We sell low-priced bathroom accessories through many shops, and customers tell us that bar soap turns to mush on a closed dish. We want a wooden soap dish that lets the bar drain and dry between uses.

1. It takes a new bar of soap or solid shampoo up to 85 x 55 mm and 150 g. Worn bars down to 25 mm long must also rest on it without dropping through.
2. Water drains away by itself. The underside of the bar sits at least 8 mm above the shelf, with air reaching it from below.
3. A wet bar stays on the dish when the dish is knocked.
4. It stands on a flat basin rim or shelf without rocking. It takes up no more than 125 x 85 mm and is no more than 20 mm high.
5. It survives handling. A thumb pressing with 20 N anywhere on the surface that carries the soap must not crack it or push it down by more than 1 mm. A pull of 50 N across the width, with a hand on each long side, must not part it.
6. It lives in a wet bathroom, is wetted several times a day and is rinsed by hand. It should last at least a year.
7. Nothing in it may rust or leave rust marks on a basin.
8. It is light in colour, to suit our range, with no sharp edges or splinters.
9. We expect to sell 100,000 a year. This is a cheap household article, so cost matters more than refinement.

Processes and suppliers are open.

---

**What the soap and the hand ask for**

The soap is a small load: 150 g is 1.5 N. The hand sets the strength, with 20 N from a thumb at the worst point and 50 N pulling the dish apart. Water sets nearly everything else. It must leave the soap, and it must not warp the wood or open the joints.

The smallest piece of soap sets the spacing of the supports. A 25 mm piece laid across them stays up if its middle is never more than 12.5 mm from a support on either side. Supports closer than 12.5 mm between centres ensure that.

**An open rack instead of a board**

The simplest wooden dish is one board with grooves. For a 55 mm bar it would be about 60 mm wide. Beech swells roughly 0.3% across the grain for each 1% of moisture, so a rise of ten points widens the board by 60 x 0.003 x 10 = 1.8 mm. Wetted mostly from above, it also cups and rocks. Grooves hold water under the bar, and slots cut right through still leave the wide board.

Flat slats on cross-bars drain better, but their flat tops hold a film of water against the soap. Screws would bring in metal.

I choose round rods between two side rails. The bar touches each rod along a narrow line, and water runs round the rod and drops off. The rails are also the feet and the side stops. Their grain runs along the dish and the rods' fibres run across it, so only the two 8 mm rail thicknesses swell in the width.

**Rods across the dish, not along it**

Rods could run lengthwise, and fewer would do. With 3 mm of play at each end of an 85 mm bar, they would span 91 mm. A 4 mm rod would then sag about 2.5 mm under the thumb, against the 1 mm allowed. Across the dish the span is 61 mm, which leaves the 55 mm bar 3 mm each side.

For a 4 mm bamboo rod with its ends free to turn:

- Bending stress: (20 x 61 / 4) / 6.28 mm³ = 49 MPa. Bamboo breaks above about 100 MPa.
- Sag: 20 x 61³ / (48 x 10,000 x 12.6) = 0.75 mm.

By the same sums, a 3 mm rod would reach 115 MPa and sag 2.4 mm, past both limits.

Eight rods at 10.2 mm pitch make a row 75.4 mm long over the outer rods. A new bar overhangs it by about 5 mm at each end. The gaps are 6.2 mm, wider than the rods. Six rods over the same row would sit 14.3 mm apart and let the smallest piece tip into a gap. Seven would sit 11.9 mm apart, which only just passes, so I take eight.

The rails run 17.3 mm past the row at each end, and a small piece of soap put down in an open bay would fall to the shelf. One more rod therefore crosses each bay, 3 mm higher than the row so that it also stops a bar sliding lengthwise. These two end rods leave 91 mm between them, which gives an 85 mm bar 3 mm at each end. Each is 11.8 mm along from the last rod of the row and 3 mm up, so their centres are 12.2 mm apart, just inside the 12.5 mm limit.

**Rails that are feet and fences**

Each rail is 110 mm long, 16 mm high and 8 mm thick. The eight rods of the row enter at half height. That leaves 6 mm of air beneath them, puts the soap 10 mm above the shelf, and leaves 6 mm of rail above the rods to stop the bar sideways. The ends stay open for water and air.

The rails are beech: pale, fine-grained and cheap. Teak stands water better, but it is darker and dearer. The two upper end corners have a 5 mm radius and the other outside edges 0.8 mm. The holes are symmetric along the length, so one rail serves both sides.

**Joints with nothing to rust**

Through holes would be easier to drill, but they would show the rods' end grain on the outside and let it take up water. I use blind holes 5.5 mm deep, which leave 2.5 mm of wood behind them. A rod enters 5 mm, and the last 0.5 mm takes spare glue and the scatter of sawn lengths.

A rod with play could lean in so short a seat while the glue sets. The hole is therefore drawn at 3.9 mm for a 4 mm rod, and the grip holds the frame square. The risk is splitting the rail along the row. If the wood presses back at its crushing limit of about 10 MPa, each rod spreads the hole with 10 x 3.9 x 4.3 = 168 N. The wood left per pitch is 10.2 x 8 - 3.9 x 5.5 = 60 mm², so the mean is 2.8 MPa. Beech splits at about 7 MPa. At an end rod, the wood from the rail's end to halfway to the next rod is 13.4 x 8 - 3.9 x 5.5 = 86 mm², and the mean 2.0 MPa. Only 3 mm of beech lies above that hole, though, so the first pressings must show that it doesn't split there. These are means. At the wall of a pressed hole the wood is pulled about as hard as it is pressed, 10 MPa against 7, so a split could start at any rod: a smaller interference that still grips must be worked out before release.

The glue is a waterproof PVA to EN 204 D4. Between the lead-ins a joint has about 53 mm² of wall. If one joint took the whole 50 N pull, its glue would see 0.95 MPa, against about 2 MPa that it should hold. Shared by ten, it is 0.09 MPa.

**Making 200,000 rails and 1,000,000 rods**

Wood needs no mould or die, and both pieces suit stock made by the length.

- **Rails.** Kiln-dried beech is moulded into strip with its long edges already rounded, then sawn to 1200 mm, enough for ten rails. A router drills and chamfers all 100 holes, shapes the ends and parts the rails in one set-up. This asks for one constant section, outside curves only and a stock flat-bottomed drill. Tumbling in abrasive eases the cut ends.
- **Rods.** Polished bamboo rod is bought in, gauged dry to ±0.05 mm, sawn against a stop and tumbled. This asks for one diameter, no shoulders and both ends alike.

The glue and a clear, matt drying oil are also bought in. The oil goes on after gluing, because the glue needs bare wood.

**Putting it together flat**

1. Sort out split, bowed or splintered pieces.
2. Lay one rail on the press bed, holes up, its underside against a flat back plate. Put a drop of glue in each hole.
3. Press ten rods through an open comb to a stop. The comb's two end slots are offset 3 mm for the end rods.
4. Glue the second rail's holes and lower it down the same back plate, so that both feet lie in one plane. The 0.3 mm hole chamfer and the rod's 0.4 mm rim catch a tip up to 0.65 mm off centre.
5. Close to the width stop, lift the frame out of the comb and wipe it.
6. Cure it overnight on a flat plate, dip it in oil, dry it, and check size and rocking.

Friction in one tight joint is about 0.3 x 10 MPa x 53 mm² = 160 N, so ten need up to 1.6 kN. A rod standing 66 mm out of its first rail, with its foot held and its tip guided, buckles at about 20.2 x 10,000 x 12.6 / 66² = 580 N.

**Check against the brief**

| Need | Verdict |
|---|---|
| 1. New bar, 85 x 55 mm, 150 g | Met: 61 mm between the rails, 91 mm between the end rods, and the bar rests on all eight rods of the row |
| 1. Worn bar, 25 mm | Met between the end rods, with its length across the rods: 10.2 mm pitch on the row, 12.2 mm from there to each end rod. Turned along them, not shown: it must then be 20.4 mm wide on the row and 24.4 mm in the end bays, so the buyer must give the least width |
| 2. Bar 8 mm up, drained and aired | Met: 10 mm, with seven gaps of 6.2 mm and open ends |
| 3. Bar stays on when knocked | Sideways, 6 mm stops; lengthwise, end rods that rise 3 mm above the bar's underside. To be tested |
| 4. Size | Met: 110 x 77 x 16 mm |
| 4. No rocking | To be tested on every dish |
| 5. Thumb, 20 N | Rod met by calculation: 49 MPa and 0.75 mm at midspan; bruising of the rail at the hole's mouth to be tested |
| 5. Pull, 50 N | Met by calculation: 0.95 MPa even on one joint |
| 6. A year in the wet | To be tested |
| 7. No rust | Met: no metal |
| 8. Light colour | Met: beech and bamboo |
| 8. Edges and splinters | Edges met: outside edges rounded to at least 0.8 mm; splinters to be tested |
| 9. Cheap, 100,000 a year | Not costed: quotes for rails, rods and assembly are needed before release |

**What I accept, and what stays open**

Beech is not durable if it stays wet. The oil slows the water, but no finish saves a dish left in a puddle, and the rails stand directly on the shelf. The year in the wet therefore stays open: if the test fails, the rails need waterproof feet or a more durable wood.

With the hole at 3.9 +0.11/0 mm, the fit runs from 0.15 mm tight to 0.06 mm loose. A few joints will not grip and will rely on their glue.

Past each end rod, 5.5 mm of rail is left. A small piece of soap put down with its middle out there will tip off the end. The buyer must say whether that counts as dropping through; if so, the rails must end closer to those rods. A bar with well-rounded lower edges may also climb the 3 mm stop in a hard knock. If the knock test shows it, the end rods must stand higher, in taller rails so that no less wood lies above their holes, with the row widened to keep within 12.5 mm of them.

design.py (build123d, millimetres) builds the pieces and their assembly, and ends with product, the parts list, where each made piece names the folder of its shop programs. Its other words: bodies: what moves as one, the first standing still; joins: how the copies of a body hold; order: each copy with the way it comes from, and how far; carries: the load of its use; yearly: how many are made in a year; spec: the ratings, loads, sizes and flows of such a product; tolerances: datums, sizes and fits that matter, by piece.

FILE: design.py
"""Ladder soap dish: two beech rails joined by ten bamboo dowels, pressed with glue into blind holes.

 In use it lies on its +y side, with the soap on its -y side."""
from build123d import *


DISH_WIDTH = 77  # over both rails

RAIL_LENGTH = 110
RAIL_THICKNESS = 8  # along the dowels
RAIL_HEIGHT = 16  # from the shelf to the top in use
CORNER_RADIUS = 5  # the two upper end corners
EDGE_RADIUS = 0.8  # all other outside edges: moulded along the grain, tumbled round the ends

DOWEL_COUNT = 8  # in the level row; one more crosses each end bay
DOWEL_PITCH = 10.2
END_DOWEL_GAP = 91  # clear between the two end dowels: an 85 mm bar with 3 mm at each end
END_DOWEL_RISE = 3  # above the row, to stop a bar sliding lengthwise
DOWEL_DIAMETER = 4
DOWEL_SEAT = 5  # length inside each rail
RIM_RADIUS = 0.4  # tumbled lead-in at the dowel's ends
INTERFERENCE = 0.1  # on the diameter: the dowels stand straight, and hold the frame while the glue cures
GLUE_POCKET = 0.5  # under each dowel end, for spare glue and the scatter of sawn lengths
HOLE_CHAMFER = 0.3  # lead-in at the hole's mouth

HOLE_DIAMETER = DOWEL_DIAMETER - INTERFERENCE
HOLE_DEPTH = DOWEL_SEAT + GLUE_POCKET
DOWEL_INSET = RAIL_THICKNESS - DOWEL_SEAT
DOWEL_LENGTH = DISH_WIDTH - 2 * DOWEL_INSET
DOWEL_X = [(i - (DOWEL_COUNT - 1) / 2) * DOWEL_PITCH for i in range(DOWEL_COUNT)]
END_DOWEL_X = (END_DOWEL_GAP + DOWEL_DIAMETER) / 2
DOWEL_XY = [(x, 0) for x in DOWEL_X] + [(x, -END_DOWEL_RISE) for x in (-END_DOWEL_X, END_DOWEL_X)]


def make_rail():
    """Grain along x, outer face on z = 0, holes in the inner face, rounded corners toward -y."""
    radius = HOLE_DIAMETER / 2
    with BuildPart() as rail:
        with BuildSketch() as outline:
            Rectangle(RAIL_LENGTH, RAIL_HEIGHT)
            fillet(outline.vertices().group_by(Axis.Y)[0], CORNER_RADIUS)
        extrude(amount=RAIL_THICKNESS)
        underside_ends = rail.edges().filter_by(Axis.Z).group_by(Axis.Y)[-1]
        fillet(rail.edges().filter_by(Plane.XY) + underside_ends, EDGE_RADIUS)
        with Locations([(x, y, RAIL_THICKNESS) for x, y in DOWEL_XY]):
            CounterSinkHole(radius, radius + HOLE_CHAMFER, HOLE_DEPTH, counter_sink_angle=90)
    return rail.part


def make_dowel():
    """Round rod with eased rims, fibres along z, one end on z = 0."""
    with BuildPart() as dowel:
        with BuildSketch():
            Circle(DOWEL_DIAMETER / 2)
        extrude(amount=DOWEL_LENGTH)
        fillet(dowel.edges().filter_by(GeomType.CIRCLE), RIM_RADIUS)
    return dowel.part


if __name__ == "__main__":
    rail, dowel = make_rail(), make_dowel()
    assembly = Compound(children=[
        Location((0, 0, 0)) * rail,  # Rail-1
        Location((0, 0, DISH_WIDTH), (0, 180, 0)) * rail,  # Rail-2
        *[Location((x, y, DOWEL_INSET)) * dowel for x, y in DOWEL_XY],  # Dowel
    ])

RAILS = ["Rail-1", "Rail-2"]
DOWELS = [f"Dowel-{i + 1}" for i in range(len(DOWEL_XY))]
DOWN_IN_USE = [0, 1, 0]

product = {
    "name": "Wooden soap dish",
    "yearly": 100000,
    "pieces": {
        "Rail": {"folder": "rail", "material": "beech", "finish": "beech"},
        "Dowel": {"folder": "dowel", "material": "bamboo", "finish": "bamboo"},
    },
    "bodies": {"frame": RAILS + DOWELS},
    # Each hole takes a drop of waterproof PVA, EN 204 D4, on bare wood
    "joins": [[d, r, how] for r in RAILS for d in DOWELS for how in ("press", "glue")],
    "order": [
        {"put": ["Rail-1"]},  # on the bed of the press, its underside against a flat back plate
        {"put": DOWELS, "from": [0, 0, 1], "travel": 2 * DOWEL_SEAT},  # through an open comb, pressed to a stop
        # The comb holds the tips at pitch; the rail slides down the same back plate to the width stop, free of twist
        {"put": ["Rail-2"], "from": [0, 0, 1], "travel": 2 * DOWEL_SEAT},
    ],
    "carries": [{"on": DOWELS, "newtons": 1.5, "way": DOWN_IN_USE}],
    # The rod is gauged dry, to a band centred on its size, so that it grips in a drilled hole
    "tolerances": {"Dowel": {"features": [{"at": [DOWEL_DIAMETER / 2, 0, DOWEL_SEAT / 2], "size": [-0.05, 0.05]}]}},
    "spec": {
        "size": [RAIL_LENGTH, RAIL_HEIGHT, DISH_WIDTH],
        "grams": 25,
        "use": "bathroom, wet",
        "loads": [
            {"on": DOWELS[3], "newtons": 20, "way": DOWN_IN_USE, "at": [DOWEL_X[3], 0, DISH_WIDTH / 2]},  # a thumb
            {"on": "Rail-2", "newtons": 50, "way": [0, 0, 1]},  # the rails pulled apart
        ],
    },
}
